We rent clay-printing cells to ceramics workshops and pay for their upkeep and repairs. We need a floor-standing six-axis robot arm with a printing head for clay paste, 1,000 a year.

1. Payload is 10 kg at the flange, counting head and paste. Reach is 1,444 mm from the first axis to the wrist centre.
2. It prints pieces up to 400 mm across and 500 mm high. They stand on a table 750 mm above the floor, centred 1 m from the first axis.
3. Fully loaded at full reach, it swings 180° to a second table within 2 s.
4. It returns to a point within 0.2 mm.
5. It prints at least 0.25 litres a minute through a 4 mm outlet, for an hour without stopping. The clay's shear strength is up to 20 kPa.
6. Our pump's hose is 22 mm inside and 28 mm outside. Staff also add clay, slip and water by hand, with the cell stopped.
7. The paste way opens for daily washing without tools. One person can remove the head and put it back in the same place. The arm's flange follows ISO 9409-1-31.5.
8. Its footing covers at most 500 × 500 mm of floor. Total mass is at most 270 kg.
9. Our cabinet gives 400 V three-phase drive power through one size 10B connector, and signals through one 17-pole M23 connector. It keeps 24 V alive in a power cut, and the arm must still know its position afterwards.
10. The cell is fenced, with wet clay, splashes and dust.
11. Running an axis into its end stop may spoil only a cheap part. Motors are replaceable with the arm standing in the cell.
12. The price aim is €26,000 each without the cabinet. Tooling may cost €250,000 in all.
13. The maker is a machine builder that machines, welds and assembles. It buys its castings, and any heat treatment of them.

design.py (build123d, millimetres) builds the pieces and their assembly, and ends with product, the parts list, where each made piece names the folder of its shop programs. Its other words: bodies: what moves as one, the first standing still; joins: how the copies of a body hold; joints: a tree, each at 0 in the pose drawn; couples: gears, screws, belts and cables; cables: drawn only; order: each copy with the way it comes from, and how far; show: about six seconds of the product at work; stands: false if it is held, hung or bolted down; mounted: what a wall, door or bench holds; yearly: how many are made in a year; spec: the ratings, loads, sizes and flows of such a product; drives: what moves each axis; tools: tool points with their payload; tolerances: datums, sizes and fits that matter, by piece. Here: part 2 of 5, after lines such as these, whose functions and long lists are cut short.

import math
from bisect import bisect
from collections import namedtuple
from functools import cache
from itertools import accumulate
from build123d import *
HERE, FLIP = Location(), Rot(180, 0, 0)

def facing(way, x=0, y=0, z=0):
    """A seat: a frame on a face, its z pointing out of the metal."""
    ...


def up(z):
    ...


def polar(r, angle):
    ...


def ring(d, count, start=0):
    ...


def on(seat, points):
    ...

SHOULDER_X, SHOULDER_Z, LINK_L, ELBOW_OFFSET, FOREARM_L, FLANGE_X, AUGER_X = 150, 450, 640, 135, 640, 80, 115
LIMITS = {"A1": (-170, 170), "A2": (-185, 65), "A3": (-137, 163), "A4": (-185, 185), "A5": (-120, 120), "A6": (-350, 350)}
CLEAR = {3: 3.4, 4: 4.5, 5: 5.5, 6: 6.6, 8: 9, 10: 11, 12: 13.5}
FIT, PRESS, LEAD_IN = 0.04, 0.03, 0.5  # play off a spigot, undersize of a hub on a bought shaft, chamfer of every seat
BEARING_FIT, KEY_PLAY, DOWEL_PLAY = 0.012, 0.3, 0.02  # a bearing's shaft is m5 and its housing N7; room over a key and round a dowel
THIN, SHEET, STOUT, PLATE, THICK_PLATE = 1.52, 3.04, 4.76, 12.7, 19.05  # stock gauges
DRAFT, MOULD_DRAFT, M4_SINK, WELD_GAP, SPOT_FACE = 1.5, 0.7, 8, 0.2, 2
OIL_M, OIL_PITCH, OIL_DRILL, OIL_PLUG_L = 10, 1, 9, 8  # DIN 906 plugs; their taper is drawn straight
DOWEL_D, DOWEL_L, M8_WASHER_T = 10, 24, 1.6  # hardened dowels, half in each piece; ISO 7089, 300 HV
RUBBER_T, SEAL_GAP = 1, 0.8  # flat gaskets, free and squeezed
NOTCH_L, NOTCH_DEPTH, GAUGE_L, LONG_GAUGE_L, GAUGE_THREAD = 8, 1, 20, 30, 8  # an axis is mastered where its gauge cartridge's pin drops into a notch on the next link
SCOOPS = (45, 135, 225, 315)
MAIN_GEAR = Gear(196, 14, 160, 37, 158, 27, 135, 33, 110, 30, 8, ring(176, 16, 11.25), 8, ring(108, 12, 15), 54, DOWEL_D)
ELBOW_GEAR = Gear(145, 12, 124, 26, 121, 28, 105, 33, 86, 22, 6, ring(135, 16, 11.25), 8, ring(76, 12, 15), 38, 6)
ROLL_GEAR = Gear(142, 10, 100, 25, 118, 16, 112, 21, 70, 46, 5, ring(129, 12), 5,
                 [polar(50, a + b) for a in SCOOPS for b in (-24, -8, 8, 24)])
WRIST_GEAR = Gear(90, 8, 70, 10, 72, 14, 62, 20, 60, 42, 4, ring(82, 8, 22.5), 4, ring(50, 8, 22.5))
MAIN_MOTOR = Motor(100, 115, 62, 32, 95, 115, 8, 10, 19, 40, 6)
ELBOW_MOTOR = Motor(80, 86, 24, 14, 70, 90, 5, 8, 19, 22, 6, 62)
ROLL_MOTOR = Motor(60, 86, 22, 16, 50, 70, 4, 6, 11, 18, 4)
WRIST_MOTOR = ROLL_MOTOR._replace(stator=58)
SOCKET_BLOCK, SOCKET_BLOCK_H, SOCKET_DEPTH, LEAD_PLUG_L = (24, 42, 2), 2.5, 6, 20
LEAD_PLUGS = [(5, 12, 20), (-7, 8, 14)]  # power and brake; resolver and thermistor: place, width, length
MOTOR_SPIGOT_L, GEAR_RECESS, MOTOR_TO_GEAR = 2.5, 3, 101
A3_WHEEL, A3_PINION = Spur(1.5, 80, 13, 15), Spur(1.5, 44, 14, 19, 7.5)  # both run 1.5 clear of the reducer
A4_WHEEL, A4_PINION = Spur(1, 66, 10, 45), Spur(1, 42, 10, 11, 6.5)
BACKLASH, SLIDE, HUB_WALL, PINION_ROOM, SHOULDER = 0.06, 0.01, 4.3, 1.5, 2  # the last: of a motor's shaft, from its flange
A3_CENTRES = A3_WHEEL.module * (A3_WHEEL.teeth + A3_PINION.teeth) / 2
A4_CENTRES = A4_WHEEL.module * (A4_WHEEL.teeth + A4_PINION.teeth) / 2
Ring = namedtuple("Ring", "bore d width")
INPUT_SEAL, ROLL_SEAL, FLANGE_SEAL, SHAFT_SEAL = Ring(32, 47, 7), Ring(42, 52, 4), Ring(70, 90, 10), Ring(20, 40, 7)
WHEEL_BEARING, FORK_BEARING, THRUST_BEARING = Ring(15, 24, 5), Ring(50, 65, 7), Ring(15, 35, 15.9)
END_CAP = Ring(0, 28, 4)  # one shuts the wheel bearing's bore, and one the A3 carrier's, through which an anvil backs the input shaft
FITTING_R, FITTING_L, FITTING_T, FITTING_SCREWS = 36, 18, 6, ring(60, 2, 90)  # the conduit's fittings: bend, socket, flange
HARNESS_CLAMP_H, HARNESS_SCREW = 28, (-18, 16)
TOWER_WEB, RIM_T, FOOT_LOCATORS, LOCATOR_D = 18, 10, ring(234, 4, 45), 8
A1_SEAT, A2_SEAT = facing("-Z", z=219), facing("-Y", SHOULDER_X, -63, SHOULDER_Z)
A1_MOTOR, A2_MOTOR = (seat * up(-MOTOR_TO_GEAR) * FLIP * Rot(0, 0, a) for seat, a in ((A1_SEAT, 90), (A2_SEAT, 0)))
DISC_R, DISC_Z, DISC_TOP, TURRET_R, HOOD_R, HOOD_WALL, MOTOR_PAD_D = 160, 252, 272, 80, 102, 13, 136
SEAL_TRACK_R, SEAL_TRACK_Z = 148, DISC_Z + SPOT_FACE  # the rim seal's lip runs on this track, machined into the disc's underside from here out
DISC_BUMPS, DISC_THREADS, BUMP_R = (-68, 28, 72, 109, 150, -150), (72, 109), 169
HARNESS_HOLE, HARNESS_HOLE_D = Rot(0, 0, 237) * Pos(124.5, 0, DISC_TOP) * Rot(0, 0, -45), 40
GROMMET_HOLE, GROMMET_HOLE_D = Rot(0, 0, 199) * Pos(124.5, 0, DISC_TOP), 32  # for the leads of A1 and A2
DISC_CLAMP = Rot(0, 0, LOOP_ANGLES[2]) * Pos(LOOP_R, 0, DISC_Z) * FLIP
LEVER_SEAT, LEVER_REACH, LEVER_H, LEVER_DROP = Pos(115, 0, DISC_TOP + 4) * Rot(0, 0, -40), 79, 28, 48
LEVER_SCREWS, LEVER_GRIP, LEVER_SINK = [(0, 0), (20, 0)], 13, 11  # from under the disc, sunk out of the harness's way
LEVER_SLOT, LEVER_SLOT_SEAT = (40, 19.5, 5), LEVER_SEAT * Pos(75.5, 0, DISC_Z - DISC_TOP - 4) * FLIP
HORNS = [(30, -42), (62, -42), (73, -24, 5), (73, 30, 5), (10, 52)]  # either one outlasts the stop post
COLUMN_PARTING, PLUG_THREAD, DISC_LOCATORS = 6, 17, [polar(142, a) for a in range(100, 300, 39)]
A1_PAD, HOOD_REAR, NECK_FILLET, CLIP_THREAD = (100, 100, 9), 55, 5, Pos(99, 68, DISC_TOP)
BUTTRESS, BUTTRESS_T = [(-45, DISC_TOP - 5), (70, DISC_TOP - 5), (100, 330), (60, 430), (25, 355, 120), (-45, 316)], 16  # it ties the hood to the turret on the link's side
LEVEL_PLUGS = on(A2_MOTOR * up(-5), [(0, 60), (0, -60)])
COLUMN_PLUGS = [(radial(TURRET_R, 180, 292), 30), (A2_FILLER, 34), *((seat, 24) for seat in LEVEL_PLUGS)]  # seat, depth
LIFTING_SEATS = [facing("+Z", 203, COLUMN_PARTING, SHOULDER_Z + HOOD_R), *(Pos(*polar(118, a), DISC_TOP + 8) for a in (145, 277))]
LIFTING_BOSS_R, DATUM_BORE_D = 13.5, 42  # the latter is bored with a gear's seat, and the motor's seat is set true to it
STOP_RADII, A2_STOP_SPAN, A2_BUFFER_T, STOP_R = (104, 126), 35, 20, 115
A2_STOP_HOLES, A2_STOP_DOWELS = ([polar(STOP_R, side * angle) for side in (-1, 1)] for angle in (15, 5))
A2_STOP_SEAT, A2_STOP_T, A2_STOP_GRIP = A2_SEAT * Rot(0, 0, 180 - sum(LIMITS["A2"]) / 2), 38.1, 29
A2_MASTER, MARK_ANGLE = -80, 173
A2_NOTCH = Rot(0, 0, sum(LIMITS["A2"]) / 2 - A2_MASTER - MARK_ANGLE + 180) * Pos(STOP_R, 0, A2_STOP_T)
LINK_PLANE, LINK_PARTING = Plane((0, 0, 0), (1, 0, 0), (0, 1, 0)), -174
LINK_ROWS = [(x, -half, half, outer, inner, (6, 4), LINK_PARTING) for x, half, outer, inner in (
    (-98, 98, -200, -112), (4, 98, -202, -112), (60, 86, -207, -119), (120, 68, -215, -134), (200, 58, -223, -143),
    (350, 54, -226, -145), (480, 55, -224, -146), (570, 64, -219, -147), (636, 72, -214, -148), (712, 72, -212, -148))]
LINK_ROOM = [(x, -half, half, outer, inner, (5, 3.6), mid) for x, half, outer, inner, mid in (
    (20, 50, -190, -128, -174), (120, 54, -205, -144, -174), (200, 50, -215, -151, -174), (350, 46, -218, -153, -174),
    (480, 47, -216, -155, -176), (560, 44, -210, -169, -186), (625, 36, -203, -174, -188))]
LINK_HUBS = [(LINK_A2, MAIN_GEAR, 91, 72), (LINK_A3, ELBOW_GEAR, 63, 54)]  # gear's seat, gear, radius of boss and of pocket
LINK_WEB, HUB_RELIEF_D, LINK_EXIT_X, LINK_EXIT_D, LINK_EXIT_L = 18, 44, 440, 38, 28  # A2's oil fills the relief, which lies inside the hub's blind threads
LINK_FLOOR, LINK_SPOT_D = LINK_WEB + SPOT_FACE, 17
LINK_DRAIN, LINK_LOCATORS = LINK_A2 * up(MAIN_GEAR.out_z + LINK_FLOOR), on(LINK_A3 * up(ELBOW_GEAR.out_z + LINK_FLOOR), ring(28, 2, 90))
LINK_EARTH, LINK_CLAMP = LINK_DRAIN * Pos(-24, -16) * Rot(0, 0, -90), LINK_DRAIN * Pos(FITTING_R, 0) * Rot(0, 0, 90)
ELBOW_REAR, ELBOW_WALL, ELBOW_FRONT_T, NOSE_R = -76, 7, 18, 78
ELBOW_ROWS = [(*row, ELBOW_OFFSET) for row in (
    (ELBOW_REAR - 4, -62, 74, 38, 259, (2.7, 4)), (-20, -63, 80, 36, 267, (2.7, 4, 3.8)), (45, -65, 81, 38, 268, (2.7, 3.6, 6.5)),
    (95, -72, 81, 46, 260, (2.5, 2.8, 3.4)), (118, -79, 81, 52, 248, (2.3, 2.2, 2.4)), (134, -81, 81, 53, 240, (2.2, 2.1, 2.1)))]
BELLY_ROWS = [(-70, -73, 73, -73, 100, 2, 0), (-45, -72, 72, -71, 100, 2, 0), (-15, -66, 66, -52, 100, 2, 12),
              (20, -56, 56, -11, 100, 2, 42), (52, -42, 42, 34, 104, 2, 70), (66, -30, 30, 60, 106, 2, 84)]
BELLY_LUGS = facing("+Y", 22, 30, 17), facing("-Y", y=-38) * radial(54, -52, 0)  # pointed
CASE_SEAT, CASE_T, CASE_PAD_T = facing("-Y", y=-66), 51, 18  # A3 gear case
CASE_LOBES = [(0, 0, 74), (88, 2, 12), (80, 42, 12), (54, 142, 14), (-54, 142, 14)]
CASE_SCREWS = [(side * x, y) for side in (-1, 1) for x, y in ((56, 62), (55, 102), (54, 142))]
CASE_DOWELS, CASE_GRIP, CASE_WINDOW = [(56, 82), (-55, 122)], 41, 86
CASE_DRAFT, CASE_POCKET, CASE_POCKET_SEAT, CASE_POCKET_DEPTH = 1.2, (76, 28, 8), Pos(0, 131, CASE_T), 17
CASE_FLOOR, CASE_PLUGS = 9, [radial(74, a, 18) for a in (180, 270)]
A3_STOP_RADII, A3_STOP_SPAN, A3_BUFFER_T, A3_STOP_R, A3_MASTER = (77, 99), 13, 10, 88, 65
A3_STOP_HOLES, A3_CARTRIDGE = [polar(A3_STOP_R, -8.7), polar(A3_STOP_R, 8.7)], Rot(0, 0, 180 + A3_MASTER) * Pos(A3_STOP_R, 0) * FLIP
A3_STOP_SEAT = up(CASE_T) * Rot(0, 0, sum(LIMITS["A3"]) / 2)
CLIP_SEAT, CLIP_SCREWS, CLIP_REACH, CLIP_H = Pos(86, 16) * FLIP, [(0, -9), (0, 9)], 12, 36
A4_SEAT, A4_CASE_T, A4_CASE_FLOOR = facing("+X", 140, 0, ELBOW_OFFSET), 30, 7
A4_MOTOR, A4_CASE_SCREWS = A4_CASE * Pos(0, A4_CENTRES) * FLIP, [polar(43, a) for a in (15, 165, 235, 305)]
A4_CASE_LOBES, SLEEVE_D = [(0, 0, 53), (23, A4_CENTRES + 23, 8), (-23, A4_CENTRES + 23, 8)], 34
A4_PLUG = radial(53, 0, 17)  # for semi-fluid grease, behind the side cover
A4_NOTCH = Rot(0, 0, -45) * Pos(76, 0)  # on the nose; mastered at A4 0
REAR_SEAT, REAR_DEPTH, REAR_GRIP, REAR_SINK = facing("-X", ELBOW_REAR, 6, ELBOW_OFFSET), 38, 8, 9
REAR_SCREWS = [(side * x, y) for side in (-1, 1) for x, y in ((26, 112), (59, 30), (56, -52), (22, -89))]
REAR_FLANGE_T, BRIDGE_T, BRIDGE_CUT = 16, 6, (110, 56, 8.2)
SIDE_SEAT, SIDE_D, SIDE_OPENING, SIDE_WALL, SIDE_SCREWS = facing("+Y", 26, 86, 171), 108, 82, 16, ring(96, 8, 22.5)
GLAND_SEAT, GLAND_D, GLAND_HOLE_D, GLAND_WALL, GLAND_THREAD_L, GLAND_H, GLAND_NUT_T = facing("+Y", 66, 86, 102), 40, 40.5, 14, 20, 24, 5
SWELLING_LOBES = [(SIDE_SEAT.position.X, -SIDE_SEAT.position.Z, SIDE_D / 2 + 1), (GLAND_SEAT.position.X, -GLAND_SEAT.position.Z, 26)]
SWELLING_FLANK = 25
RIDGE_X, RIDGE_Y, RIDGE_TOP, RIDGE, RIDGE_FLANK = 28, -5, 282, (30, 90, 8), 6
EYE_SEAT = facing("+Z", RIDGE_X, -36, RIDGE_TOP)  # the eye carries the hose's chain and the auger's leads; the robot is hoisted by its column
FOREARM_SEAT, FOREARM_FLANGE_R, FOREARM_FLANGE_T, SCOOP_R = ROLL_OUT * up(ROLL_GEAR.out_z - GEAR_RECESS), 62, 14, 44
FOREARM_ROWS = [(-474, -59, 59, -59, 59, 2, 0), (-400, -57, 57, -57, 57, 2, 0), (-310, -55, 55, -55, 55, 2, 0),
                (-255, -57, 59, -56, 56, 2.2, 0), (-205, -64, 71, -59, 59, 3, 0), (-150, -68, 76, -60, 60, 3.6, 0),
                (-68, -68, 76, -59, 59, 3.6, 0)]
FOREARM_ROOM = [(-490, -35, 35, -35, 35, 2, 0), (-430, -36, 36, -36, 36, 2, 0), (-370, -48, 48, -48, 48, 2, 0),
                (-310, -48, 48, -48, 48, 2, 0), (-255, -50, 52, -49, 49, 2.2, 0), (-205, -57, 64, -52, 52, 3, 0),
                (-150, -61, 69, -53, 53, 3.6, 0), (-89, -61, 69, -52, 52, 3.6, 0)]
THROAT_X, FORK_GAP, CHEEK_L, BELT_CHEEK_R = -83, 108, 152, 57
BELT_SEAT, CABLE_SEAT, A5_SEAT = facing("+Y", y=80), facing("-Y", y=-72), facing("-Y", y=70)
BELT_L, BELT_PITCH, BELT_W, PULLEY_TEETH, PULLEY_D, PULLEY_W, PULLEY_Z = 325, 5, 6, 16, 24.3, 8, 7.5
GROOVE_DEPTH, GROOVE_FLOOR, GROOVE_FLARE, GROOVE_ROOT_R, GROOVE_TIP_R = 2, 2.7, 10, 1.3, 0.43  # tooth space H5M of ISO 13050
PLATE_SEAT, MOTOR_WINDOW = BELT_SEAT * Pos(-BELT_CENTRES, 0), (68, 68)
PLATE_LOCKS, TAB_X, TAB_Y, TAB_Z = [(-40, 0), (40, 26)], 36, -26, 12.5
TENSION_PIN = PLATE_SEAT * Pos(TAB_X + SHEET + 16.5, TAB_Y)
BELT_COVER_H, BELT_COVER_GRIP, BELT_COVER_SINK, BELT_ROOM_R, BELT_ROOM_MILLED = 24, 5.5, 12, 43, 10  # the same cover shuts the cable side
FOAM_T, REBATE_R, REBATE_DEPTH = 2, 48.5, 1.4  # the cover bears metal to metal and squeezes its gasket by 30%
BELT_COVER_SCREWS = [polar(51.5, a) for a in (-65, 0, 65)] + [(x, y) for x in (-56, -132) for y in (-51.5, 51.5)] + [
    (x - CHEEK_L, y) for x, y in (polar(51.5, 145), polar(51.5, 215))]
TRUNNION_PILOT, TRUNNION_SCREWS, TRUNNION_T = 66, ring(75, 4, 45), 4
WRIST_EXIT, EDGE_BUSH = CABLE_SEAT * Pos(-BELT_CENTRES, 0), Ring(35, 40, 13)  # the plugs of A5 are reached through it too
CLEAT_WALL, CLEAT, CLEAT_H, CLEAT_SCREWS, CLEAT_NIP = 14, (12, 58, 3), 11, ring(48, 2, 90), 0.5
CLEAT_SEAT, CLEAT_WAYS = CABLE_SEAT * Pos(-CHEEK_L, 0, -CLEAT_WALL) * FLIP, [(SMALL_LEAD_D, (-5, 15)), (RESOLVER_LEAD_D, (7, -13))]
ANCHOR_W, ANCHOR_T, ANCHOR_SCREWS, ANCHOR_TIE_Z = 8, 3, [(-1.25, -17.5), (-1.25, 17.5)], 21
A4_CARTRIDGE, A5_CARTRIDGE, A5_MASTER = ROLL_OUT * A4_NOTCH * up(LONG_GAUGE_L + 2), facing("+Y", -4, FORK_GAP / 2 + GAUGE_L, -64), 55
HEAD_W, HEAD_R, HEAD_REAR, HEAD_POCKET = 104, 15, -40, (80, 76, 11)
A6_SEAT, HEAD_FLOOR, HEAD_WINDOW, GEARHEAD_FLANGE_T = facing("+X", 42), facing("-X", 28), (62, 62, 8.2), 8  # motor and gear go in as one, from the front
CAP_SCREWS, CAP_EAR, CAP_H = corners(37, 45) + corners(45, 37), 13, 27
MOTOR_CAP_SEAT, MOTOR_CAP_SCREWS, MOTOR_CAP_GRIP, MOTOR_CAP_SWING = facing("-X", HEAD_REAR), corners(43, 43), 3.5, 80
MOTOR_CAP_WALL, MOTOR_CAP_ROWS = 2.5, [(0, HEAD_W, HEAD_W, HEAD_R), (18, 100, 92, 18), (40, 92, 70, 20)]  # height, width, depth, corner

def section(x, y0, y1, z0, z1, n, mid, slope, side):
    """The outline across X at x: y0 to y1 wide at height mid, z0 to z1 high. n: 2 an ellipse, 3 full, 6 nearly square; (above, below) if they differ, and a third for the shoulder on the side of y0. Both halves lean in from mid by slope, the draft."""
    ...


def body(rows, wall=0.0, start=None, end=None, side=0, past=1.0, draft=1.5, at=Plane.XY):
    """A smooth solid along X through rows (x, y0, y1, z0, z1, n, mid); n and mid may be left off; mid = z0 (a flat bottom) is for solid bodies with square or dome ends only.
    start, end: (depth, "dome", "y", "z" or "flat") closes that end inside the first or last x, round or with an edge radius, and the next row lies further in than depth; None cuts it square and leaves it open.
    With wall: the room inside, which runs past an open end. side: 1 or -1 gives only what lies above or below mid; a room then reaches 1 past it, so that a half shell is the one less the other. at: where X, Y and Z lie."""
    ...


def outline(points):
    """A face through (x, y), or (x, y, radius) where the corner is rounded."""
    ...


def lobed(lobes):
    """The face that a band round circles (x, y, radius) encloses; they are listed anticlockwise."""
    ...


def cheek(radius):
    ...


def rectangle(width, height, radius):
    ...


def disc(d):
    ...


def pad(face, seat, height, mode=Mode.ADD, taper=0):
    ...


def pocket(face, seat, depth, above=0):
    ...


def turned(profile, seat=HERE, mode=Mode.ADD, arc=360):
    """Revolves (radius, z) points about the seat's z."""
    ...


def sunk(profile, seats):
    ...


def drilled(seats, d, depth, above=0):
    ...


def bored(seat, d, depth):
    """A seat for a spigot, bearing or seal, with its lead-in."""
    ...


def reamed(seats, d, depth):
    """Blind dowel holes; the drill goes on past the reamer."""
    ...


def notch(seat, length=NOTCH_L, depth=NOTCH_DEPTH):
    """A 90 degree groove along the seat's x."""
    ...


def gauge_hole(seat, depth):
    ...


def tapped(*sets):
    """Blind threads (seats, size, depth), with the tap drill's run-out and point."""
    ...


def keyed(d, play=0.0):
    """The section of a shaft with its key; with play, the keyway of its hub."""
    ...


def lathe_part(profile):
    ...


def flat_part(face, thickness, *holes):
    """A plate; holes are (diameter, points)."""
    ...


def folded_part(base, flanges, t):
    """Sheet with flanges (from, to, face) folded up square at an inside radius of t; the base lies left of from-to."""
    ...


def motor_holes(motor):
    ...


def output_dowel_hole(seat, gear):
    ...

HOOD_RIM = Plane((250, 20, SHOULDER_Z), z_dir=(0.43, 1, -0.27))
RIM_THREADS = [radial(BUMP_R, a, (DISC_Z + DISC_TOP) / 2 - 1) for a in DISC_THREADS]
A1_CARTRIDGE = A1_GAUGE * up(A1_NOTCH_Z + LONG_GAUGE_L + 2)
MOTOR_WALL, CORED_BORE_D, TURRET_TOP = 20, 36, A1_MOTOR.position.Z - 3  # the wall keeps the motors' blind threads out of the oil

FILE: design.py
def hood(stock):
    """The barrel round A2: it runs down into the turret and is cut off on a slant round the motor."""
    axis, face = (SHOULDER_X, SHOULDER_Z), facing("-Y", y=A2_SEAT.position.Y - stock)
    with BuildPart() as part:
        for depth in (COLUMN_PARTING - A2_SEAT.position.Y - 4, -150):
            pad(lobed([(*axis, HOOD_R), (22, DISC_TOP + 4, 14)]), facing("-Y", y=COLUMN_PARTING), depth, taper=1.2)
        split(bisect_by=HOOD_RIM, keep=Keep.BOTTOM)
        pad(lobed([(SHOULDER_X + 2, SHOULDER_Z, HOOD_R - HOOD_WALL), (74, 306, 10)]), facing("-Y", y=14), -150, Mode.SUBTRACT, taper=-1.2)
        fillet(part.faces().filter_by(HOOD_RIM).edges().filter_by_position(Axis.Z, SHOULDER_Z, 600).sort_by(SortBy.LENGTH)[-1:], 2.5)
        pad(disc(MAIN_GEAR.flange_d + 2), face * Pos(*axis), -6 - stock, taper=-2)
        pad(lobed([(120, 346, 22), (68, 372, 18)]), face, -38 - stock)  # pad for the stop, and the web under it
        pad(lobed([(118, 350, 20), (72, 372, 16), (36, DISC_TOP, 14), (62, DISC_TOP, 14)]), face * up(-stock - 6), -28)
        turned([(0, -25), (86, -25), (MOTOR_PAD_D / 2, -3), (MOTOR_PAD_D / 2 - 0.3, stock), (0, stock)], A2_MOTOR)
        sunk([(0, 0), (9, 0), (10, 12), (0, 12)], LEVEL_PLUGS)
        bay = outline([(-145, TURRET_TOP), (HOOD_REAR, TURRET_TOP, NECK_FILLET), (HOOD_REAR, 620), (-145, 620)])  # room for the A1 motor
        pad(bay, facing("-Y", y=150), 300, Mode.SUBTRACT)
        with BuildPart():
            pad(outline(BUTTRESS), facing("-Y", y=-HOOD_REAR), BUTTRESS_T)
            turned([(0, -1), (140, -1, 6), (150, 12), (0, 12)], A2_SEAT, Mode.SUBTRACT)
        turned([(0, -50), (17, -50), (LIFTING_BOSS_R, 0, 2), (0, 0)], LIFTING_SEATS[0])
        for depth in (5, -5):  # rib in front of the lifting boss
            pad(outline([(205, 515), (226, 515), (216, 546), (205, 546)]), facing("-Y", y=COLUMN_PARTING), depth, taper=12)
        turned([(0, 1), (14, 1, 3), (16, 50), (0, 50)], LEVER_SEAT * up(LEVER_H + 3))
    return part.part


@cache
def column_casting(stock=0):
    seat = A1_SEAT.position.Z - stock
    with BuildPart() as part:
        turned([(0, seat), (100, seat), (101, DISC_Z, 4), (DISC_R, DISC_Z), (DISC_R, DISC_TOP, 4), (TURRET_R, DISC_TOP, 10),
                (TURRET_R, TURRET_TOP), (0, TURRET_TOP)])
        pad(rectangle(*A1_PAD), A1_MOTOR * up(stock), -5 - stock)
        for angle in DISC_BUMPS:
            tip = BUMP_R + stock / 8 * (angle in DISC_THREADS)  # the plugs' seats are ground
            pad(outline([(150, -19), (tip, -11, 4), (tip, 11, 4), (150, 19)]), up(DISC_Z) * Rot(0, 0, angle), DISC_TOP - DISC_Z - 1)
        pad(lobed([(*p, 16) for p in LEVER_SCREWS]), LEVER_SEAT * up(-6), 6)
        pad(outline(HORNS), LEVER_SEAT * up(DISC_Z - DISC_TOP - 4), DISC_TOP - DISC_Z - 1)
        pad(lobed([(0, 0, 10), (-62, 0, 20)]), A1_CARTRIDGE, DISC_Z - A1_CARTRIDGE.position.Z)
        for boss in LIFTING_SEATS[1:]:
            turned([(0, -9), (17, -9), (LIFTING_BOSS_R, 0, 2), (0, 0)], boss)
        add(hood(stock))
        for gear_seat, room in ((A1_SEAT, 56), (A2_SEAT, 74)):  # oil rooms
            bore, rear, floor = MAIN_GEAR.spigot_d / 2 - 3, -MAIN_GEAR.spigot_l - 4, MOTOR_WALL - MOTOR_TO_GEAR
            turned([(0, 5), (bore, 5), (bore, rear), (room, rear - 6), (room, floor, 8), (0, floor)], gear_seat, Mode.SUBTRACT)
            drilled([gear_seat], CORED_BORE_D, MOTOR_TO_GEAR + 5)
        hole, low = HARNESS_HOLE_D / 2, DISC_Z - DISC_TOP
        sunk([(0, 0), (hole, 0), (hole - 2, low + 3, 4), (hole, low), (0, low)], [HARNESS_HOLE])
    return part.part


GEAR_BORE, MOTOR_BORE, SEAL_BORE = (MAIN_GEAR.spigot_d, MAIN_GEAR.spigot_l + 1), (MAIN_MOTOR.spigot_d, GEAR_RECESS), (INPUT_SEAL.d, INPUT_SEAL.width + 1)
LEVER_SPOTS = on(LEVER_SEAT * up(-LEVER_GRIP - LEVER_SINK) * FLIP, LEVER_SCREWS), 18, LEVER_SINK
COLUMN_THREADS = [(on(A1_SEAT, MAIN_GEAR.case_holes) + on(A2_SEAT, MAIN_GEAR.case_holes) + on(A2_STOP_SEAT, A2_STOP_HOLES), 8, 19),
                  (on(A1_MOTOR, motor_holes(MAIN_MOTOR)) + on(A2_MOTOR, motor_holes(MAIN_MOTOR)), 8, 12),
                  (RIM_THREADS + [CLIP_THREAD] + on(HARNESS_HOLE, FITTING_SCREWS) + on(DISC_CLAMP, [HARNESS_SCREW]), 6, 14), (LIFTING_SEATS, 10, 19)]
COLUMN_DOWEL_HOLES = on(A2_STOP_SEAT, A2_STOP_DOWELS), DOWEL_D, DOWEL_L / 2


def make_column():
    with BuildPart() as part:
        add(column_casting())
        turned([(SEAL_TRACK_R, DISC_Z - 1), (DISC_R + 1, DISC_Z - 1), (DISC_R + 1, SEAL_TRACK_Z), (SEAL_TRACK_R, SEAL_TRACK_Z)], mode=Mode.SUBTRACT)
        for gear_seat, motor_seat in ((A1_SEAT, A1_MOTOR), (A2_SEAT, A2_MOTOR)):
            bored(gear_seat, *GEAR_BORE)
            drilled([motor_seat], DATUM_BORE_D, MOTOR_WALL)
            drilled([motor_seat], *MOTOR_BORE)  # the lead-in is on the motor's spigot
            bored(motor_seat * up(-GEAR_RECESS), *SEAL_BORE)
        drilled(on(LEVER_SEAT, LEVER_SCREWS), CLEAR[10], 25)
        drilled(*LEVER_SPOTS)
        drilled(on(up(DISC_TOP), DISC_LOCATORS), LOCATOR_D, DISC_TOP - DISC_Z)
        drilled([GROMMET_HOLE], GROMMET_HOLE_D, DISC_TOP - DISC_Z)
        for seat, depth in COLUMN_PLUGS:
            drilled([seat], OIL_DRILL, depth)
            drilled([seat], OIL_M, PLUG_THREAD, above=1)
        tapped(*COLUMN_THREADS)
        reamed(*COLUMN_DOWEL_HOLES)
        pocket(rectangle(*LEVER_SLOT), LEVER_SLOT_SEAT, DISC_TOP - DISC_Z)
        gauge_hole(A1_CARTRIDGE, GAUGE_L)
    return part.part


def lever_outline():
    return outline([(-12, 0), (30, 0), (37, 8, 6), (LEVER_REACH - 18, 6, 10), (LEVER_REACH - 18, -LEVER_DROP, 3),
                    (LEVER_REACH, -LEVER_DROP, 3), (LEVER_REACH, 20, 20), (24, LEVER_H, 30), (-12, LEVER_H, 3)])


LEVER_THREAD = on(facing("-Y", z=THICK_PLATE / 2), LEVER_SCREWS), 10, 16


def make_stop_lever():
    with BuildPart() as part:
        pad(lever_outline(), HERE, THICK_PLATE)
        tapped(LEVER_THREAD)
    return part.part


def segment(radii, span):
    with BuildSketch() as sketch:
        Circle(radii[1])
        Circle(radii[0], mode=Mode.SUBTRACT)
        Polygon((0, 0), polar(300, -span), polar(300, span), align=None, mode=Mode.INTERSECT)
    return sketch.sketch.face()


A2_STOP_SINKS = on(up(A2_STOP_T), A2_STOP_HOLES), 14, A2_STOP_T - A2_STOP_GRIP
A2_STOP_DOWEL_HOLES = on(FLIP, A2_STOP_DOWELS), DOWEL_D + DOWEL_PLAY, DOWEL_L / 2 + 1


def make_a2_stop():
    with BuildPart() as part:
        add(flat_part(segment(STOP_RADII, A2_STOP_SPAN), A2_STOP_T, (CLEAR[8], A2_STOP_HOLES)))
        drilled(*A2_STOP_SINKS)
        reamed(*A2_STOP_DOWEL_HOLES)
        notch(A2_NOTCH)
    return part.part


def make_a3_stop():
    return flat_part(segment(A3_STOP_RADII, A3_STOP_SPAN), PLATE, (CLEAR[6], A3_STOP_HOLES), (DOWEL_D + DOWEL_PLAY, [(A3_STOP_R, 0)]))


# ---- Link arm
MARK_LUG, LINK_EXIT = Rot(0, MARK_ANGLE, 0) * facing("-Y", STOP_R, -123, 0), facing("-Z", LINK_EXIT_X, LINK_PARTING, -58) * Rot(0, 0, 90)
A3_NOTCH = facing("+Y", LINK_L - A3_STOP_R, -119, 0)
LINK_SPOTS = [hole for seat, gear, _, _ in LINK_HUBS for hole in on(seat * up(gear.out_z + LINK_FLOOR), gear.out_holes)], LINK_SPOT_D, SPOT_FACE
LINK_THREADS = [LINK_EARTH, LINK_CLAMP * Pos(*HARNESS_SCREW), *on(LINK_DRAIN, FITTING_SCREWS)], 6, 14
LINK_EXIT_THREADS = on(LINK_EXIT, FITTING_SCREWS), 6, 15


def fitting_flange():
    return lobed([(*FITTING_SCREWS[0], 8), (-1, 0, 24), (*FITTING_SCREWS[1], 8), (1, 0, 24)])


def stop_lug(hub, axis, span, buffer_t, rows):
    """Its sides meet the buffers flat at the ends of the range. Rows: height, inner and outer radius, flare."""
    free = math.radians(180 - (LIMITS[axis][1] - LIMITS[axis][0]) / 2 - span)

    def half(r):
        return (r * math.sin(free) - buffer_t - 0.5) / math.cos(free)

    loft([hub * up(z) * outline([(r, side * (half(r) + flare), 4) for r, side in ((inner, -1), (outer, -1), (outer, 1), (inner, 1))])
          for z, inner, outer, flare in rows], ruled=True)


@cache
def link_skin(stock=0):
    with BuildPart() as part:
        add(body(LINK_ROWS, start=(98, "z"), end=(72, "z"), draft=2, at=LINK_PLANE))
        for seat, gear, boss, _ in LINK_HUBS:
            hub, deep = seat * up(gear.out_z - GEAR_RECESS), 0.52 * boss
            turned([(0, -stock), (boss - stock / 20, -stock), (boss + deep / 20, deep), (0, deep)], hub)
            sunk([(0, 5), (HUB_RELIEF_D / 2, 5), (HUB_RELIEF_D / 2 + 2, -5), (0, -5)], [hub])
        stop_lug(facing("+Y"), "A2", A2_STOP_SPAN, A2_BUFFER_T, [(-84, 101.7, 125.3, -0.5), (-103, 101, 126, 0.3), (-120, 86, 128, 10), (-142, 82, 136, 34)])
        stop_lug(facing("+Y", LINK_L) * Rot(0, 0, 180), "A3", A3_STOP_SPAN, A3_BUFFER_T,
                 [(A3_NOTCH.position.Y + stock, 76 + stock / 26, 99.5 - stock / 26, -0.4 - stock / 20), (-132, 75.5, 100, 0.25), (-156, 74.5, 108, 16)])
        pad(outline([(-39, -24), (11, -8, 4), (11, 8, 4), (-39, 24)]), MARK_LUG, -GAUGE_L, taper=2)  # for the A2 gauge cartridge
        pad(fitting_flange(), LINK_EXIT, -14, taper=-10)
        for z in (-36, 36):  # bosses for a hose holder
            turned([(0, -12), (9, -12), (6, 0, 2), (0, 0)], facing("+Y", 172, -135, z))
    return part.part


@cache
def link_room():
    with BuildPart() as part:
        add(body(LINK_ROOM, at=LINK_PLANE))
        for seat, gear, _, radius in LINK_HUBS:
            turned([(0, 0), (radius - 2, 0, 6), (radius + 2, 130), (0, 130)], seat * up(gear.out_z + LINK_FLOOR))
    return part.part


def make_link_arm():
    with BuildPart() as part:
        add(link_skin())
        add(link_room(), mode=Mode.SUBTRACT)
        for seat, gear, _, _ in LINK_HUBS:
            bored(seat * up(gear.out_z - GEAR_RECESS) * FLIP, gear.out_d, GEAR_RECESS)
            drilled(on(seat * up(gear.out_z + LINK_WEB), gear.out_holes), CLEAR[8], LINK_WEB)
            reamed(*output_dowel_hole(seat, gear))
        drilled(*LINK_SPOTS)
        drilled([LINK_DRAIN], OIL_M, LINK_FLOOR)
        drilled(LINK_LOCATORS, LOCATOR_D, LINK_FLOOR)
        tapped(LINK_THREADS)
        gauge_hole(MARK_LUG, GAUGE_L)
        notch(A3_NOTCH)
        drilled([LINK_EXIT], LINK_EXIT_D, LINK_EXIT_L)
        drilled(*LINK_EXIT_THREADS)
    return part.part


# ---- Elbow
def spur_outline(gear):
    """Involute teeth of 20 degrees, 2.25 modules deep."""
    pitch = gear.module * gear.teeth / 2
    base, root, tip = pitch * math.cos(math.radians(20)), pitch - 1.25 * gear.module, pitch + gear.module

    def half(r):
        roll = [math.tan(a) - a for a in (math.radians(20), math.acos(min(base / r, 1)))]
        return math.degrees((math.pi * gear.module / 2 - BACKLASH) / (2 * pitch) + roll[0] - roll[1])

    edges, step = [], 360 / gear.teeth
    for k in range(gear.teeth):
        rise, fall = ([polar(r, k * step + side * half(r)) for r in (root, pitch, tip)] for side in (-1, 1))
        edges += [Edge.make_three_point_arc(*rise), Edge.make_line(rise[2], fall[2]), Edge.make_three_point_arc(*fall[::-1]),
                  Edge.make_line(fall[0], polar(root, (k + 1) * step - half(root)))]
    return Face(Wire(edges))


def spur_bore(gear):
    return gear.bore + (SLIDE if gear.hub else -PRESS)


def spur_hub(gear):
    r, end = gear.bore / 2 + HUB_WALL, gear.width + gear.hub
    return [(r - 2, end), (r, end - 2), (r, gear.width)]


def pinion_end(gear):
    """From its motor's flange."""
    return SHOULDER + gear.hub + gear.width


def spur_part(gear):
    with BuildPart() as part:
        pad(spur_outline(gear), HERE, gear.width)
        if gear.hub:
            turned([(0, gear.width), (0, gear.width + gear.hub), *spur_hub(gear)])
        pad(keyed(spur_bore(gear), KEY_PLAY), HERE, gear.width + gear.hub, Mode.SUBTRACT)
        for seat in (up(gear.width + gear.hub), FLIP):
            bored(seat, spur_bore(gear), 1)
    return part.part


def make_a3_wheel():
    return spur_part(A3_WHEEL)


def make_a3_pinion():
    return spur_part(A3_PINION)


def make_a4_wheel():
    return spur_part(A4_WHEEL)


def make_a4_pinion():
    return spur_part(A4_PINION)


A3_GEAR_BORE = up(CASE_T), ELBOW_GEAR.spigot_d, CASE_T - CASE_FLOOR
A3_MOTOR_BORE = Pos(0, A3_CENTRES) * FLIP, ELBOW_MOTOR.spigot_d, pinion_end(A3_PINION) + PINION_ROOM
A3_BEARING_BORE = up(CASE_FLOOR), WHEEL_BEARING.d, CASE_FLOOR  # H7, bored with the motor's seat: the outer ring slides in
END_CAP_BORE, PINION_RELIEF = (FLIP, END_CAP.d, END_CAP.width), (A3_MOTOR_BORE[:1], 30, 36)
CASE_SINKS, CASE_DOWEL_HOLES = (on(up(CASE_T), CASE_SCREWS), 15, CASE_T - CASE_GRIP), ([Pos(*p) * FLIP for p in CASE_DOWELS], 6 + DOWEL_PLAY, 12)
A3_STOP_DOWEL_HOLE = [A3_STOP_SEAT * Pos(A3_STOP_R, 0)], DOWEL_D, DOWEL_L / 2
A3_CASE_THREADS = [(on(up(CASE_T), ELBOW_GEAR.case_holes) + on(A3_STOP_SEAT, A3_STOP_HOLES), 6, 15),
                   (on(A3_MOTOR_BORE[0], motor_holes(ELBOW_MOTOR)) + on(CLIP_SEAT, CLIP_SCREWS), 5, 14)]


def case_outline():
    with BuildSketch() as sketch:
        add([lobed(CASE_LOBES), A3_CARTRIDGE * FLIP * lobed([(0, 0, 8), (-30, 0, 14)])])
        fillet(sketch.vertices().sort_by_distance((A3_CARTRIDGE * Pos(-15, 0)).position)[:2], 9)
    return sketch.sketch.face()

def gear_case_casting(stock=0):
    """Drafted from the gear's face; stock stands on both faces."""
    with BuildPart() as part:
        pad(case_outline(), up(CASE_T + 3), -CASE_T - 3 - stock, taper=CASE_DRAFT)
        pad(rectangle(*CASE_POCKET), CASE_POCKET_SEAT * up(3), -CASE_POCKET_DEPTH - 3, Mode.SUBTRACT, taper=3)
        fillet(part.edges(Select.LAST).group_by(Axis.Z)[0], 4)
        split(bisect_by=Plane.XY.offset(CASE_T + stock), keep=Keep.BOTTOM)
    return part.part


def make_a3_gear_case():
    with BuildPart() as part:
        add(gear_case_casting())
        gauge_hole(A3_CARTRIDGE, CASE_T)
        reamed(*A3_STOP_DOWEL_HOLE)
        for bore in (A3_GEAR_BORE, A3_BEARING_BORE, END_CAP_BORE, A3_MOTOR_BORE):
            bored(*bore)
        for holes in (PINION_RELIEF, CASE_SINKS):
            drilled(*holes)
        drilled(on(up(CASE_T), CASE_SCREWS), CLEAR[8], CASE_T)
        reamed(*CASE_DOWEL_HOLES)
        tapped(*A3_CASE_THREADS)
        drilled(CASE_PLUGS, OIL_M, PLUG_THREAD, above=1)
    return part.part


A4_MOTOR_BORE = Pos(0, A4_CENTRES) * FLIP, ROLL_MOTOR.spigot_d, pinion_end(A4_PINION) + PINION_ROOM
A4_SEAL_BORE, A4_PINION_RELIEF = (up(A4_CASE_FLOOR), ROLL_SEAL.d, ROLL_SEAL.width), (A4_MOTOR_BORE[:1], 18, 25)
A4_WHEEL_ROOM, A4_CASE_THREADS = ([up(A4_CASE_T)], 70, A4_CASE_T - A4_CASE_FLOOR), (on(A4_MOTOR_BORE[0], motor_holes(ROLL_MOTOR)), 4, 10)


def make_a4_gear_case():
    with BuildPart() as part:
        pad(lobed(A4_CASE_LOBES), HERE, A4_CASE_T)
        bored(up(A4_CASE_T), ROLL_GEAR.spigot_d, GEAR_RECESS)
        drilled(*A4_WHEEL_ROOM)
        bored(*A4_MOTOR_BORE)
        drilled(*A4_PINION_RELIEF)
        bored(FLIP, SLEEVE_D, A4_CASE_FLOOR)
        bored(*A4_SEAL_BORE)
        drilled([A4_PLUG], OIL_M, 20, above=1)
        drilled(on(up(A4_CASE_T), A4_CASE_SCREWS), CLEAR[4], A4_CASE_T)
        tapped(A4_CASE_THREADS)
    return part.part


BARB_R, BARB_Z = SLEEVE_D / 2 + 0.3, A4_CASE_FLOOR - ROLL_SEAL.width + 0.05
CABLE_SLEEVE = [(15.5, -3), (20, -3), (20, 0), ((SLEEVE_D - FIT) / 2, 0), ((SLEEVE_D - FIT) / 2, BARB_Z), (BARB_R, BARB_Z),
                (BARB_R, BARB_Z + 0.3), (16.5, BARB_Z + 2), (16.5, 76), (14.5, 76), (14.5, -2)]


def make_cable_sleeve():
    return lathe_part(CABLE_SLEEVE)


def cable_bracket_blank():
    base = outline([(-8, -17, 3), (CLIP_REACH, -17), (CLIP_REACH, 17), (-8, 17, 3)]) - [Pos(*p) * disc(CLEAR[5]) for p in CLIP_SCREWS]
    flange = outline([(0, 0), (34, 0), (46, 14, 3), (46, 44, 4), (-12, 44, 4), (-12, 14, 3)])
    return base, [((CLIP_REACH, -17), (CLIP_REACH, 17), flange)], SHEET


SADDLE_SEAT, SADDLE_SCREWS, SADDLE_T = facing("+X", CLIP_REACH + 2 * SHEET, 0, CLIP_H), ring(47, 2), 4.5


def make_cable_bracket():
    with BuildPart() as part:
        add(folded_part(*cable_bracket_blank()))
        drilled(on(SADDLE_SEAT, SADDLE_SCREWS), 3, SHEET)
    return part.part


BELLY_PLANE = Plane((0, 0, 0), (0, 1, 0), (0, 0, 1))
PAD_LOBES = [(0, 0, 74), (54, 142, 14), (-54, 142, 14)]


def case_clearing():
    return lobed([(x, y, r + 9) for x, y, r in CASE_LOBES])


def rear_outline(inset=0.0):
    """The housing's section at the rear cover, in the cover's frame."""
    _, y0, y1, z0, z1, n, mid = ELBOW_ROWS[0]
    half = (y1 - y0) / 2 - inset
    wire = section(0, -half, half, z0 - mid + inset, z1 - mid - inset, n, 0, math.tan(math.radians(DRAFT)), 0)
    face = Face(facing("-X").inverse() * wire)
    return face if face.normal_at().Z > 0 else -face


def swelling(skin, face, seat, flank, count=40):
    """A raised pad with the face's outline, whose hollow flank sweeps out and dies into the skin."""
    rim, local, rails = face.outer_wire(), seat.inverse() * skin, []

    def on_skin(spot, under=0):
        return Vector(spot.X, spot.Y, max(hit.Z for hit, _ in local.find_intersection_points(Axis(spot, (0, 0, -1)))) - under)

    for k in range(count):
        top, out = rim @ (k / count), (rim % (k / count)).cross(Vector(0, 0, 1))
        rails.append(Edge.make_bezier(top, on_skin(top + out * 0.3 * flank), on_skin(top + out * flank, 1.2)))
    rings = [Wire([Edge.make_spline([rail @ (k / 5) for rail in rails], periodic=True, parameters=list(range(count + 1)))]) for k in range(6)]
    root = Wire([Edge.make_spline([rail @ 0 - Vector(0, 0, 70) for rail in rails], periodic=True, parameters=list(range(count + 1)))])
    faces = [Face(rings[0]), *Shell.make_loft(rings).faces(), *Shell.make_loft([rings[-1], root]).faces(), Face(root)]
    return seat * Solid(Shell(faces)).fix()


@cache
def elbow_skin(stock=0):
    with BuildPart() as part:
        add(body(ELBOW_ROWS, end=(12, "flat")))
        add(swelling(part.part, lobed(SWELLING_LOBES), facing("+Y", y=SIDE_SEAT.position.Y + stock / 6), SWELLING_FLANK))
        add(swelling(part.part, rectangle(*RIDGE), Pos(RIDGE_X, RIDGE_Y, RIDGE_TOP + stock / 6), RIDGE_FLANK, 72))  # ridge for the eyebolt
        add(body(BELLY_ROWS, draft=0, at=BELLY_PLANE))
        pad(lobed(PAD_LOBES), CASE_SEAT * up(4), -CASE_PAD_T - 4)
        pad(case_clearing(), CASE_SEAT * up(stock), 30, Mode.SUBTRACT)
        pad(disc(2 * NOSE_R), A4_SEAT * up(stock), -14 - stock)
        pad(lobed([(0, 0, 8), (-16, 0, 15)]), A4_SEAT * A4_NOTCH * up(stock), -20 - stock)
        pad(rectangle(14, 9, 2), Pos(131, 3, 220), 19, taper=2)  # rib over the nose
        for lug in BELLY_LUGS:
            turned([(0, 0), (13, 0), (3, 26, 2), (0, 26)], lug)
        split(bisect_by=Plane.YZ.offset(ELBOW_REAR - stock))
    return part.part


@cache
def elbow_room():
    with BuildPart() as part:
        add(body(ELBOW_ROWS, ELBOW_WALL))
        split(bisect_by=Plane(A4_SEAT * up(-ELBOW_FRONT_T)), keep=Keep.BOTTOM)
        split(bisect_by=Plane.YZ.offset(ELBOW_REAR + REAR_FLANGE_T))
        add(body(BELLY_ROWS[:-1], ELBOW_WALL + 1, draft=0, at=BELLY_PLANE))
        turned([(0, 4), (67, 4), (65.5, -14), (62.5, -24), (0, -24)], CASE_SEAT)  # it keeps the belly's rim as thin as its wall
        pad(outline([(-68, 46), (68, 46), (63, 153, 11), (-63, 153, 11)]), CASE_SEAT * up(-CASE_PAD_T), 40, Mode.SUBTRACT)
        drilled([CASE_SEAT * Pos(*p) for p in CASE_SCREWS[::3]], 19, 25)
        pad(disc(SIDE_D), SIDE_SEAT * up(-SIDE_WALL), 24, Mode.SUBTRACT)
        pad(disc(SIDE_D - 6), SIDE_SEAT * up(-SIDE_WALL), -26, taper=-16)
        pad(disc(56), GLAND_SEAT * up(-GLAND_WALL), 20, Mode.SUBTRACT)
        pad(disc(53), GLAND_SEAT * up(-GLAND_WALL), -24, taper=2)  # seat of the gland's nut
        pad(rear_outline(14), REAR_SEAT * up(-20), 26)
        pad(rectangle(CASE_WINDOW, CASE_WINDOW, 8), CASE_SEAT * Pos(0, A3_CENTRES, -CASE_PAD_T - 14), CASE_PAD_T + 20)
        pad(disc(SIDE_OPENING), SIDE_SEAT * up(-40), 46)
        pad(disc(ROLL_GEAR.spigot_d - 6), A4_SEAT * up(-22), 28)
    return part.part


ELBOW_DOWEL_HOLES = on(CASE_SEAT, CASE_DOWELS), 6, 10
ELBOW_THREADS = [(on(CASE_SEAT, CASE_SCREWS) + [EYE_SEAT], 8, 16), (on(REAR_SEAT, REAR_SCREWS) + on(SIDE_SEAT, SIDE_SCREWS), 4, 10)]
NOSE_THREADS, SIDE_LOCATORS = (on(A4_SEAT, ROLL_GEAR.case_holes), 5, ELBOW_FRONT_T), (on(SIDE_SEAT, [polar(47.5, a) for a in (78, 102)]), 6, SIDE_WALL)


def make_elbow_housing():
    with BuildPart() as part:
        add(elbow_skin())
        add(elbow_room(), mode=Mode.SUBTRACT)
        bored(A4_SEAT, ROLL_GEAR.spigot_d, ELBOW_FRONT_T + 1)
        reamed(*ELBOW_DOWEL_HOLES)
        tapped(*ELBOW_THREADS)
        drilled(*NOSE_THREADS)
        drilled(*SIDE_LOCATORS)
        pocket(rectangle(*BRIDGE_CUT), REAR_SEAT, BRIDGE_T + 0.5)
        notch(A4_SEAT * A4_NOTCH)
        drilled([GLAND_SEAT], GLAND_HOLE_D, GLAND_WALL + 2)
    return part.part


def dome(inset, low, high, edge):
    """The rear cover's shape: drafted sides that round over into a flat back."""
    steps = [(inset + (z - low) * 0.05, z) for z in (low, (low + high - edge) / 2)]
    side = inset + (high - edge - low) * 0.05
    steps += [(side + edge - x + 0.05 * y, high - edge + y) for x, y in (polar(edge, a) for a in (0, 20, 40, 60, 80))]
    return Solid.make_loft([(up(z) * rear_outline(shift)).outer_wire() for shift, z in steps])


@cache
def rear_cover_casting(stock=0):
    with BuildPart() as part:
        add(dome(0, -3, REAR_DEPTH, 24))
        with BuildPart(mode=Mode.SUBTRACT):
            add(dome(5, -4, REAR_DEPTH - 5, 19))
            sunk([(0, -5), (11, -5), (12.5, 40), (0, 40)], on(HERE, REAR_SCREWS))  # screw bosses
        for x, y in REAR_SCREWS:  # scallops for the screws' heads
            mouth = Vector(x, y) + Vector(7 * x ** 3, y ** 3).normalized() * 18
            pad(lobed([(x, y, 6), (mouth.X, mouth.Y, 9)]), up(REAR_GRIP + 2), REAR_DEPTH, Mode.SUBTRACT, taper=-2)
        split(bisect_by=Plane.XY.offset(-stock))
    return part.part


def make_rear_cover():
    with BuildPart() as part:
        add(rear_cover_casting())
        drilled(on(up(REAR_GRIP), REAR_SCREWS), CLEAR[4], REAR_GRIP)
        drilled(on(up(REAR_GRIP), REAR_SCREWS), REAR_SINK, 0, above=REAR_DEPTH)
    return part.part


def in_arcs(face, count=16):
    """The same outline in circular arcs."""
    points = [face.outer_wire() @ (k / (2 * count)) for k in range(2 * count)]
    face = Face(Wire([Edge.make_three_point_arc(points[k - 2], points[k - 1], points[k]) for k in range(0, 2 * count, 2)]))
    return face if face.normal_at().Z > 0 else -face


def make_rear_gasket():
    return flat_part(in_arcs(rear_outline(0.3)) - in_arcs(rear_outline(15)), RUBBER_T, (CLEAR[4], REAR_SCREWS))


def make_side_gasket():
    return flat_part(disc(SIDE_D) - disc(SIDE_OPENING), RUBBER_T, (CLEAR[4], SIDE_SCREWS))


def make_side_cover():
    return flat_part(disc(SIDE_D), SHEET, (CLEAR[4], SIDE_SCREWS))


# ---- Forearm and wrist
@cache
def forearm_skin(stock=0):
    with BuildPart() as part:
        add(body(FOREARM_ROWS))
        for angle in SCOOPS:  # room for the four groups of screws
            turned([(SCOOP_R, 4), (70, 4), (70, 96), (SCOOP_R, 46, 30)], FOREARM_SEAT * Rot(0, 0, angle - 32), Mode.SUBTRACT, arc=64)
        pad(disc(2 * FOREARM_FLANGE_R), FOREARM_SEAT * up(-stock), FOREARM_FLANGE_T + stock)
        pad(cheek(BELT_CHEEK_R), BELT_SEAT * up(stock), -52 - stock)
        pad(cheek(BELT_CHEEK_R), CABLE_SEAT * up(stock), -52 - stock)
        pad(rectangle(200, FORK_GAP, 6), Pos(THROAT_X + 100, 0, -80), 160, Mode.SUBTRACT)
        drilled([BELT_SEAT], WRIST_GEAR.nose_d - 6, 30, above=5)
        drilled([CABLE_SEAT], TRUNNION_PILOT - 6, 30, above=5)
        pad(outline([(-24, -12), (8, -7, 5), (8, 7, 5), (-24, 12)]), A4_CARTRIDGE, 3 - FOREARM_FLANGE_T)
        pad(outline([(-6.5, -22), (6.5, -22), (6, 8, 5), (-6, 8, 5)]), A5_CARTRIDGE, -GAUGE_L)
    return part.part


@cache
def forearm_room():
    with BuildPart() as part:
        add(body(FOREARM_ROOM))
        pad(rectangle(*MOTOR_WINDOW, 5), PLATE_SEAT * up(-24), 30)
        pad(rectangle(CLEAT[0] + 4, 80, 3), CLEAT_SEAT, -6, Mode.SUBTRACT)
    return part.part


A5_LEDGE, A5_LEDGE_T = A5_SEAT * up(WRIST_GEAR.flange_t) * FLIP, 8
A5_RECESS_D, WRIST_EXIT_HOLE, TENSION_HOLE = WRIST_GEAR.flange_d + 2, ([WRIST_EXIT], EDGE_BUSH.d, CLEAT_WALL), ([TENSION_PIN], 5, 8)
CLEAT_THREADS = on(CLEAT_SEAT * up(-CLEAT_WALL) * FLIP, CLEAT_SCREWS), 4, CLEAT_WALL
CHEEK_T = -CABLE_SEAT.position.Y - FORK_GAP / 2
FOREARM_THREADS = [(on(BELT_SEAT, BELT_COVER_SCREWS) + on(CABLE_SEAT, BELT_COVER_SCREWS + TRUNNION_SCREWS), 4, 10.5), (on(PLATE_SEAT, PLATE_LOCKS), 3, 6.5)]


def make_forearm():
    with BuildPart() as part:
        add(forearm_skin())
        add(forearm_room(), mode=Mode.SUBTRACT)
        bored(FOREARM_SEAT * FLIP, ROLL_GEAR.out_d, GEAR_RECESS)
        drilled(on(FOREARM_SEAT * FLIP, ROLL_GEAR.out_holes), CLEAR[5], FOREARM_FLANGE_T)
        drilled([A5_LEDGE], A5_RECESS_D, 0, above=20)
        bored(A5_LEDGE, WRIST_GEAR.nose_d, A5_LEDGE_T)
        drilled(on(A5_LEDGE, WRIST_GEAR.case_holes), 4, A5_LEDGE_T)
        bored(CABLE_SEAT, TRUNNION_PILOT, CHEEK_T)
        reamed(*TENSION_HOLE)
        for holes in (WRIST_EXIT_HOLE, CLEAT_THREADS):
            drilled(*holes)
        tapped(*FOREARM_THREADS)
        for seat in (A4_CARTRIDGE, A5_CARTRIDGE):
            gauge_hole(seat, GAUGE_L)
    return part.part


def make_lead_cleat():
    with BuildPart() as part:
        add(flat_part(rectangle(*CLEAT), CLEAT_H, (4.8, CLEAT_SCREWS)))
        for d, places in CLEAT_WAYS:
            for y in places:
                pad(lobed([(y, d / 2 - CLEAT_NIP, d / 2), (y, -d, d / 2)]), facing("+X", -CLEAT[0]), 2 * CLEAT[0], Mode.SUBTRACT)
    return part.part


def make_lead_anchor():
    """It keeps both plugs home, and its tongue turns the cores with the wrist."""
    span, roof = LEAD_PLUGS[0][2] / 2 + 1, LEAD_PLUG_L - SOCKET_DEPTH + 0.5
    half = [(span, roof), (span, 0), (21.5, 0), (21.5, ANCHOR_T), (span + ANCHOR_T, ANCHOR_T), (span + ANCHOR_T, roof + ANCHOR_T, 3), (2, roof + ANCHOR_T, 1),
            (2, ANCHOR_TIE_Z + 2), (3.5, ANCHOR_TIE_Z + 2), (3.5, ANCHOR_TIE_Z + 4, 1)]
    with BuildPart() as part:
        pad(outline(half + [(-y, *rest) for y, *rest in half[::-1]]), facing("+X", ANCHOR_SCREWS[0][0] - ANCHOR_W / 2), ANCHOR_W)
        drilled(on(up(ANCHOR_T), ANCHOR_SCREWS), 3.6, ANCHOR_T)
    return part.part


@cache
def belt_cover_casting(stock=0):
    with BuildPart() as part:
        pad(cheek(BELT_CHEEK_R), up(-3), BELT_COVER_H + 3, taper=2)
        fillet(part.edges().group_by(Axis.Z)[-1], 10)
        with BuildPart(mode=Mode.SUBTRACT) as room:
            pad(cheek(BELT_ROOM_R), up(-3), BELT_COVER_H - 1.5, taper=2)
            fillet(room.edges().group_by(Axis.Z)[-1], 3)
        split(bisect_by=Plane.XY.offset(-stock))
    return part.part


def make_belt_cover():
    with BuildPart() as part:
        add(belt_cover_casting())
        pad(cheek(REBATE_R), HERE, REBATE_DEPTH, Mode.SUBTRACT)
        pad(cheek(BELT_ROOM_R), HERE, BELT_ROOM_MILLED, Mode.SUBTRACT)
        drilled(on(up(BELT_COVER_GRIP), BELT_COVER_SCREWS), CLEAR[4], BELT_COVER_GRIP)
        drilled(on(up(BELT_COVER_GRIP), BELT_COVER_SCREWS), BELT_COVER_SINK, 0, above=BELT_COVER_H)
    return part.part


def make_belt_gasket():
    return flat_part(cheek(REBATE_R) - cheek(BELT_ROOM_R), FOAM_T)


def motor_plate_blank():
    with BuildSketch() as base:
        add(outline([(-47, -34, 10), (TAB_X, -34), (TAB_X, -18), (TAB_X - 2, -18), (TAB_X - 2, -14), (48, -14, 2), (48, 34, 4), (-47, 34, 10)]))
        Circle(WRIST_MOTOR.spigot_d / 2 + 0.15, mode=Mode.SUBTRACT)
        with Locations(*PLATE_LOCKS):
            SlotCenterToCenter(3, CLEAR[3], mode=Mode.SUBTRACT)
    tab = outline([(0, 0), (16, 0), (16, 12, 2), (0, 12, 2)])
    return base.sketch.face(), [((TAB_X, TAB_Y - 8), (TAB_X, TAB_Y + 8), tab)], SHEET


TENSION_SEAT = facing("-X", TAB_X + SHEET, TAB_Y, TAB_Z)
CLINCH_SEATS, CLINCH_D = on(up(SHEET), motor_holes(WRIST_MOTOR)), 5.4


def make_motor_plate():
    with BuildPart() as part:
        add(folded_part(*motor_plate_blank()))
        drilled(CLINCH_SEATS, CLINCH_D, SHEET)
        drilled([TENSION_SEAT], 4, SHEET)
    return part.part


PULLEY_BORE = WRIST_MOTOR.shaft_d - PRESS
PULLEY = [(6, -2), (14.5, -2), (14.5, 0), (PULLEY_D / 2, 0), (PULLEY_D / 2, PULLEY_W), (6, PULLEY_W),
          (PULLEY_BORE / 2, PULLEY_W - LEAD_IN), (PULLEY_BORE / 2, -1.5)]
PULLEY_SPACER = Ring(11.1, 16.8, PULLEY_Z - SHOULDER)  # it sets the belt's line; both pulleys are warmed to 150 C and shrunk on
SPACER_KEYWAY_W, SPACER_KEYWAY_R = 4.2, 7.1


def make_pulley_spacer():
    with BuildPart() as part:
        with BuildSketch():
            Circle(PULLEY_SPACER.d / 2)
            Circle(PULLEY_SPACER.bore / 2, mode=Mode.SUBTRACT)
            Rectangle(SPACER_KEYWAY_R, SPACER_KEYWAY_W, align=(Align.MIN, Align.CENTER), mode=Mode.SUBTRACT)
        extrude(amount=PULLEY_SPACER.width)
    return part.part


def pulley_outline():
    root, floor, mouth = PULLEY_D / 2 - GROOVE_DEPTH, GROOVE_FLOOR / 2, GROOVE_FLOOR / 2 + 3 * math.tan(math.radians(GROOVE_FLARE))
    space = outline([(root, -floor, GROOVE_ROOT_R), (root + 3, -mouth), (root + 3, mouth), (root, floor, GROOVE_ROOT_R)])
    with BuildSketch() as sketch:
        Circle(PULLEY_D / 2)
        with PolarLocations(0, PULLEY_TEETH):
            add(space, mode=Mode.SUBTRACT)
        fillet(sketch.vertices().sort_by_distance((0, 0, 0))[-2 * PULLEY_TEETH:], GROOVE_TIP_R)
    return Rot(0, 0, 180 / PULLEY_TEETH) * sketch.sketch.face()  # a tooth stands over the keyway


def make_pulley():
    with BuildPart() as part:
        turned(PULLEY)
        pad(disc(PULLEY_D + 2) - pulley_outline(), HERE, PULLEY_W, Mode.SUBTRACT)
        pocket(keyed(PULLEY_BORE, KEY_PLAY), up(PULLEY_W), 10)
    return part.part


TRUNNION_R = (TRUNNION_PILOT - 0.3) / 2  # it settles in line with the A5 gear before its screws are drawn tight
TRUNNION = [(21, -TRUNNION_T), (42, -TRUNNION_T), (42, 0), (TRUNNION_R, 0), (TRUNNION_R, 17), (TRUNNION_R - 1, 18), (26.5, 18), (26.5, 20),
            ((FORK_BEARING.bore + BEARING_FIT) / 2, 20), ((FORK_BEARING.bore + BEARING_FIT) / 2, 26.5), (24.5, 27),
            (21.5, 27), (EDGE_BUSH.d / 2, 25.5), (EDGE_BUSH.d / 2, 1 - TRUNNION_T)]


def make_trunnion():
    with BuildPart() as part:
        turned(TRUNNION)
        drilled(on(HERE, TRUNNION_SCREWS), CLEAR[4], TRUNNION_T)
    return part.part


HEAD_DRIVEN, HEAD_CARRIED = facing("+Y", y=HEAD_W / 2), facing("-Y", y=-HEAD_W / 2)


HEAD_BORES = {"A6 gear": (A6_SEAT, WRIST_GEAR.spigot_d, A6_SEAT.position.X - HEAD_FLOOR.position.X + 0.5), "A5 gear": (HEAD_DRIVEN, WRIST_GEAR.out_d, 2),
              "bearing": (HEAD_CARRIED, FORK_BEARING.d + SLIDE, FORK_BEARING.width + 0.5)}  # H7: the outer ring slides
HEAD_THREADS = on(A6_SEAT, WRIST_GEAR.case_holes + CAP_SCREWS) + on(MOTOR_CAP_SEAT, MOTOR_CAP_SCREWS), 4, 10
HEAD_WALL = (HEAD_W - HEAD_POCKET[0]) / 2
HEAD_SCREW_HOLES = on(HEAD_DRIVEN * up(-2), WRIST_GEAR.out_holes), CLEAR[4], HEAD_WALL
HEAD_CABLE_WAY = [HEAD_CARRIED], 60, 13


def make_wrist_head():
    with BuildPart() as part:
        pad(rectangle(HEAD_W, HEAD_W, HEAD_R), A6_SEAT, HEAD_REAR - A6_SEAT.position.X)
        pad(rectangle(*HEAD_POCKET), HEAD_FLOOR, 70, Mode.SUBTRACT)
        pocket(rectangle(*HEAD_WINDOW), A6_SEAT, 20)
        for bore in HEAD_BORES.values():
            bored(*bore)
        drilled(*HEAD_SCREW_HOLES)
        drilled(*HEAD_CABLE_WAY)
        tapped(HEAD_THREADS)
    return part.part


CAP_BOSS, CAP_GEAR_BORE, CAP_THROAT = [(50, CAP_H - 2), (48, CAP_H)], (FLIP, WRIST_GEAR.flange_d, 14), 84
A5_PIN = (Rot(0, -A5_MASTER, 0) * A5_CARTRIDGE).position
A5_NOTCH = A6_SEAT.inverse() * facing("+Y", A5_PIN.X, HEAD_W / 2, A5_PIN.Z) * Rot(0, 0, 90)
CAP_LINE, FLANGE_LINE = ((Rot(0, 0, 90) * Pos(r, 0, z), 5, 0.4) for r, z in ((46.5, CAP_H), (33, -8)))  # they are in line at A6 0


def make_front_cap():
    with BuildPart() as part:
        pad(rectangle(HEAD_W, HEAD_W, HEAD_R), HERE, CAP_EAR)
        turned([(0, 0), (CAP_BOSS[0][0], 0), *CAP_BOSS, (0, CAP_H)])
        bored(*CAP_GEAR_BORE)
        bored(up(CAP_H), FLANGE_SEAL.d, FLANGE_SEAL.width)
        drilled([up(CAP_H)], CAP_THROAT, CAP_H)
        drilled(on(up(CAP_EAR), CAP_SCREWS), CLEAR[4], CAP_EAR)
        notch(A5_NOTCH)
        notch(*CAP_LINE)
    return part.part


def cap_body(inset=0):
    """The motor cap's outside, or the room in it. Its end is an arc about A5, 3 clear of the fork's throat, and its corners are scalloped for the screws."""
    with BuildPart() as part:
        loft([up(z) * rectangle(w - 2 * inset, h - 2.2 * inset, r - inset) for z, w, h, r in MOTOR_CAP_ROWS], ruled=True)
        pad(disc(2 * (MOTOR_CAP_SWING - inset)), facing("+X", -HEAD_W, 0, HEAD_REAR - SEAL_GAP), 2 * HEAD_W, Mode.INTERSECT)
        fillet(part.faces().sort_by(Axis.Z)[-1].edges(), 4 - inset)
        for x, y in MOTOR_CAP_SCREWS:
            pad(lobed([(x, y, 5 + inset), (1.4 * x, 1.4 * y, 18 + inset)]), up(0 if inset else MOTOR_CAP_GRIP), 40, Mode.SUBTRACT, taper=-2)
    return part.part


def make_motor_cap():
    with BuildPart() as part:
        add(cap_body())
        add(cap_body(MOTOR_CAP_WALL), mode=Mode.SUBTRACT)
        drilled(on(up(MOTOR_CAP_GRIP), MOTOR_CAP_SCREWS), 4.8, MOTOR_CAP_GRIP)
    return part.part


def make_cap_gasket():
    return flat_part(rectangle(HEAD_W, HEAD_W, HEAD_R) - rectangle(*HEAD_POCKET), RUBBER_T, (CLEAR[4], MOTOR_CAP_SCREWS))


FLANGE_L = FLANGE_X - A6_SEAT.position.X - WRIST_GEAR.out_z
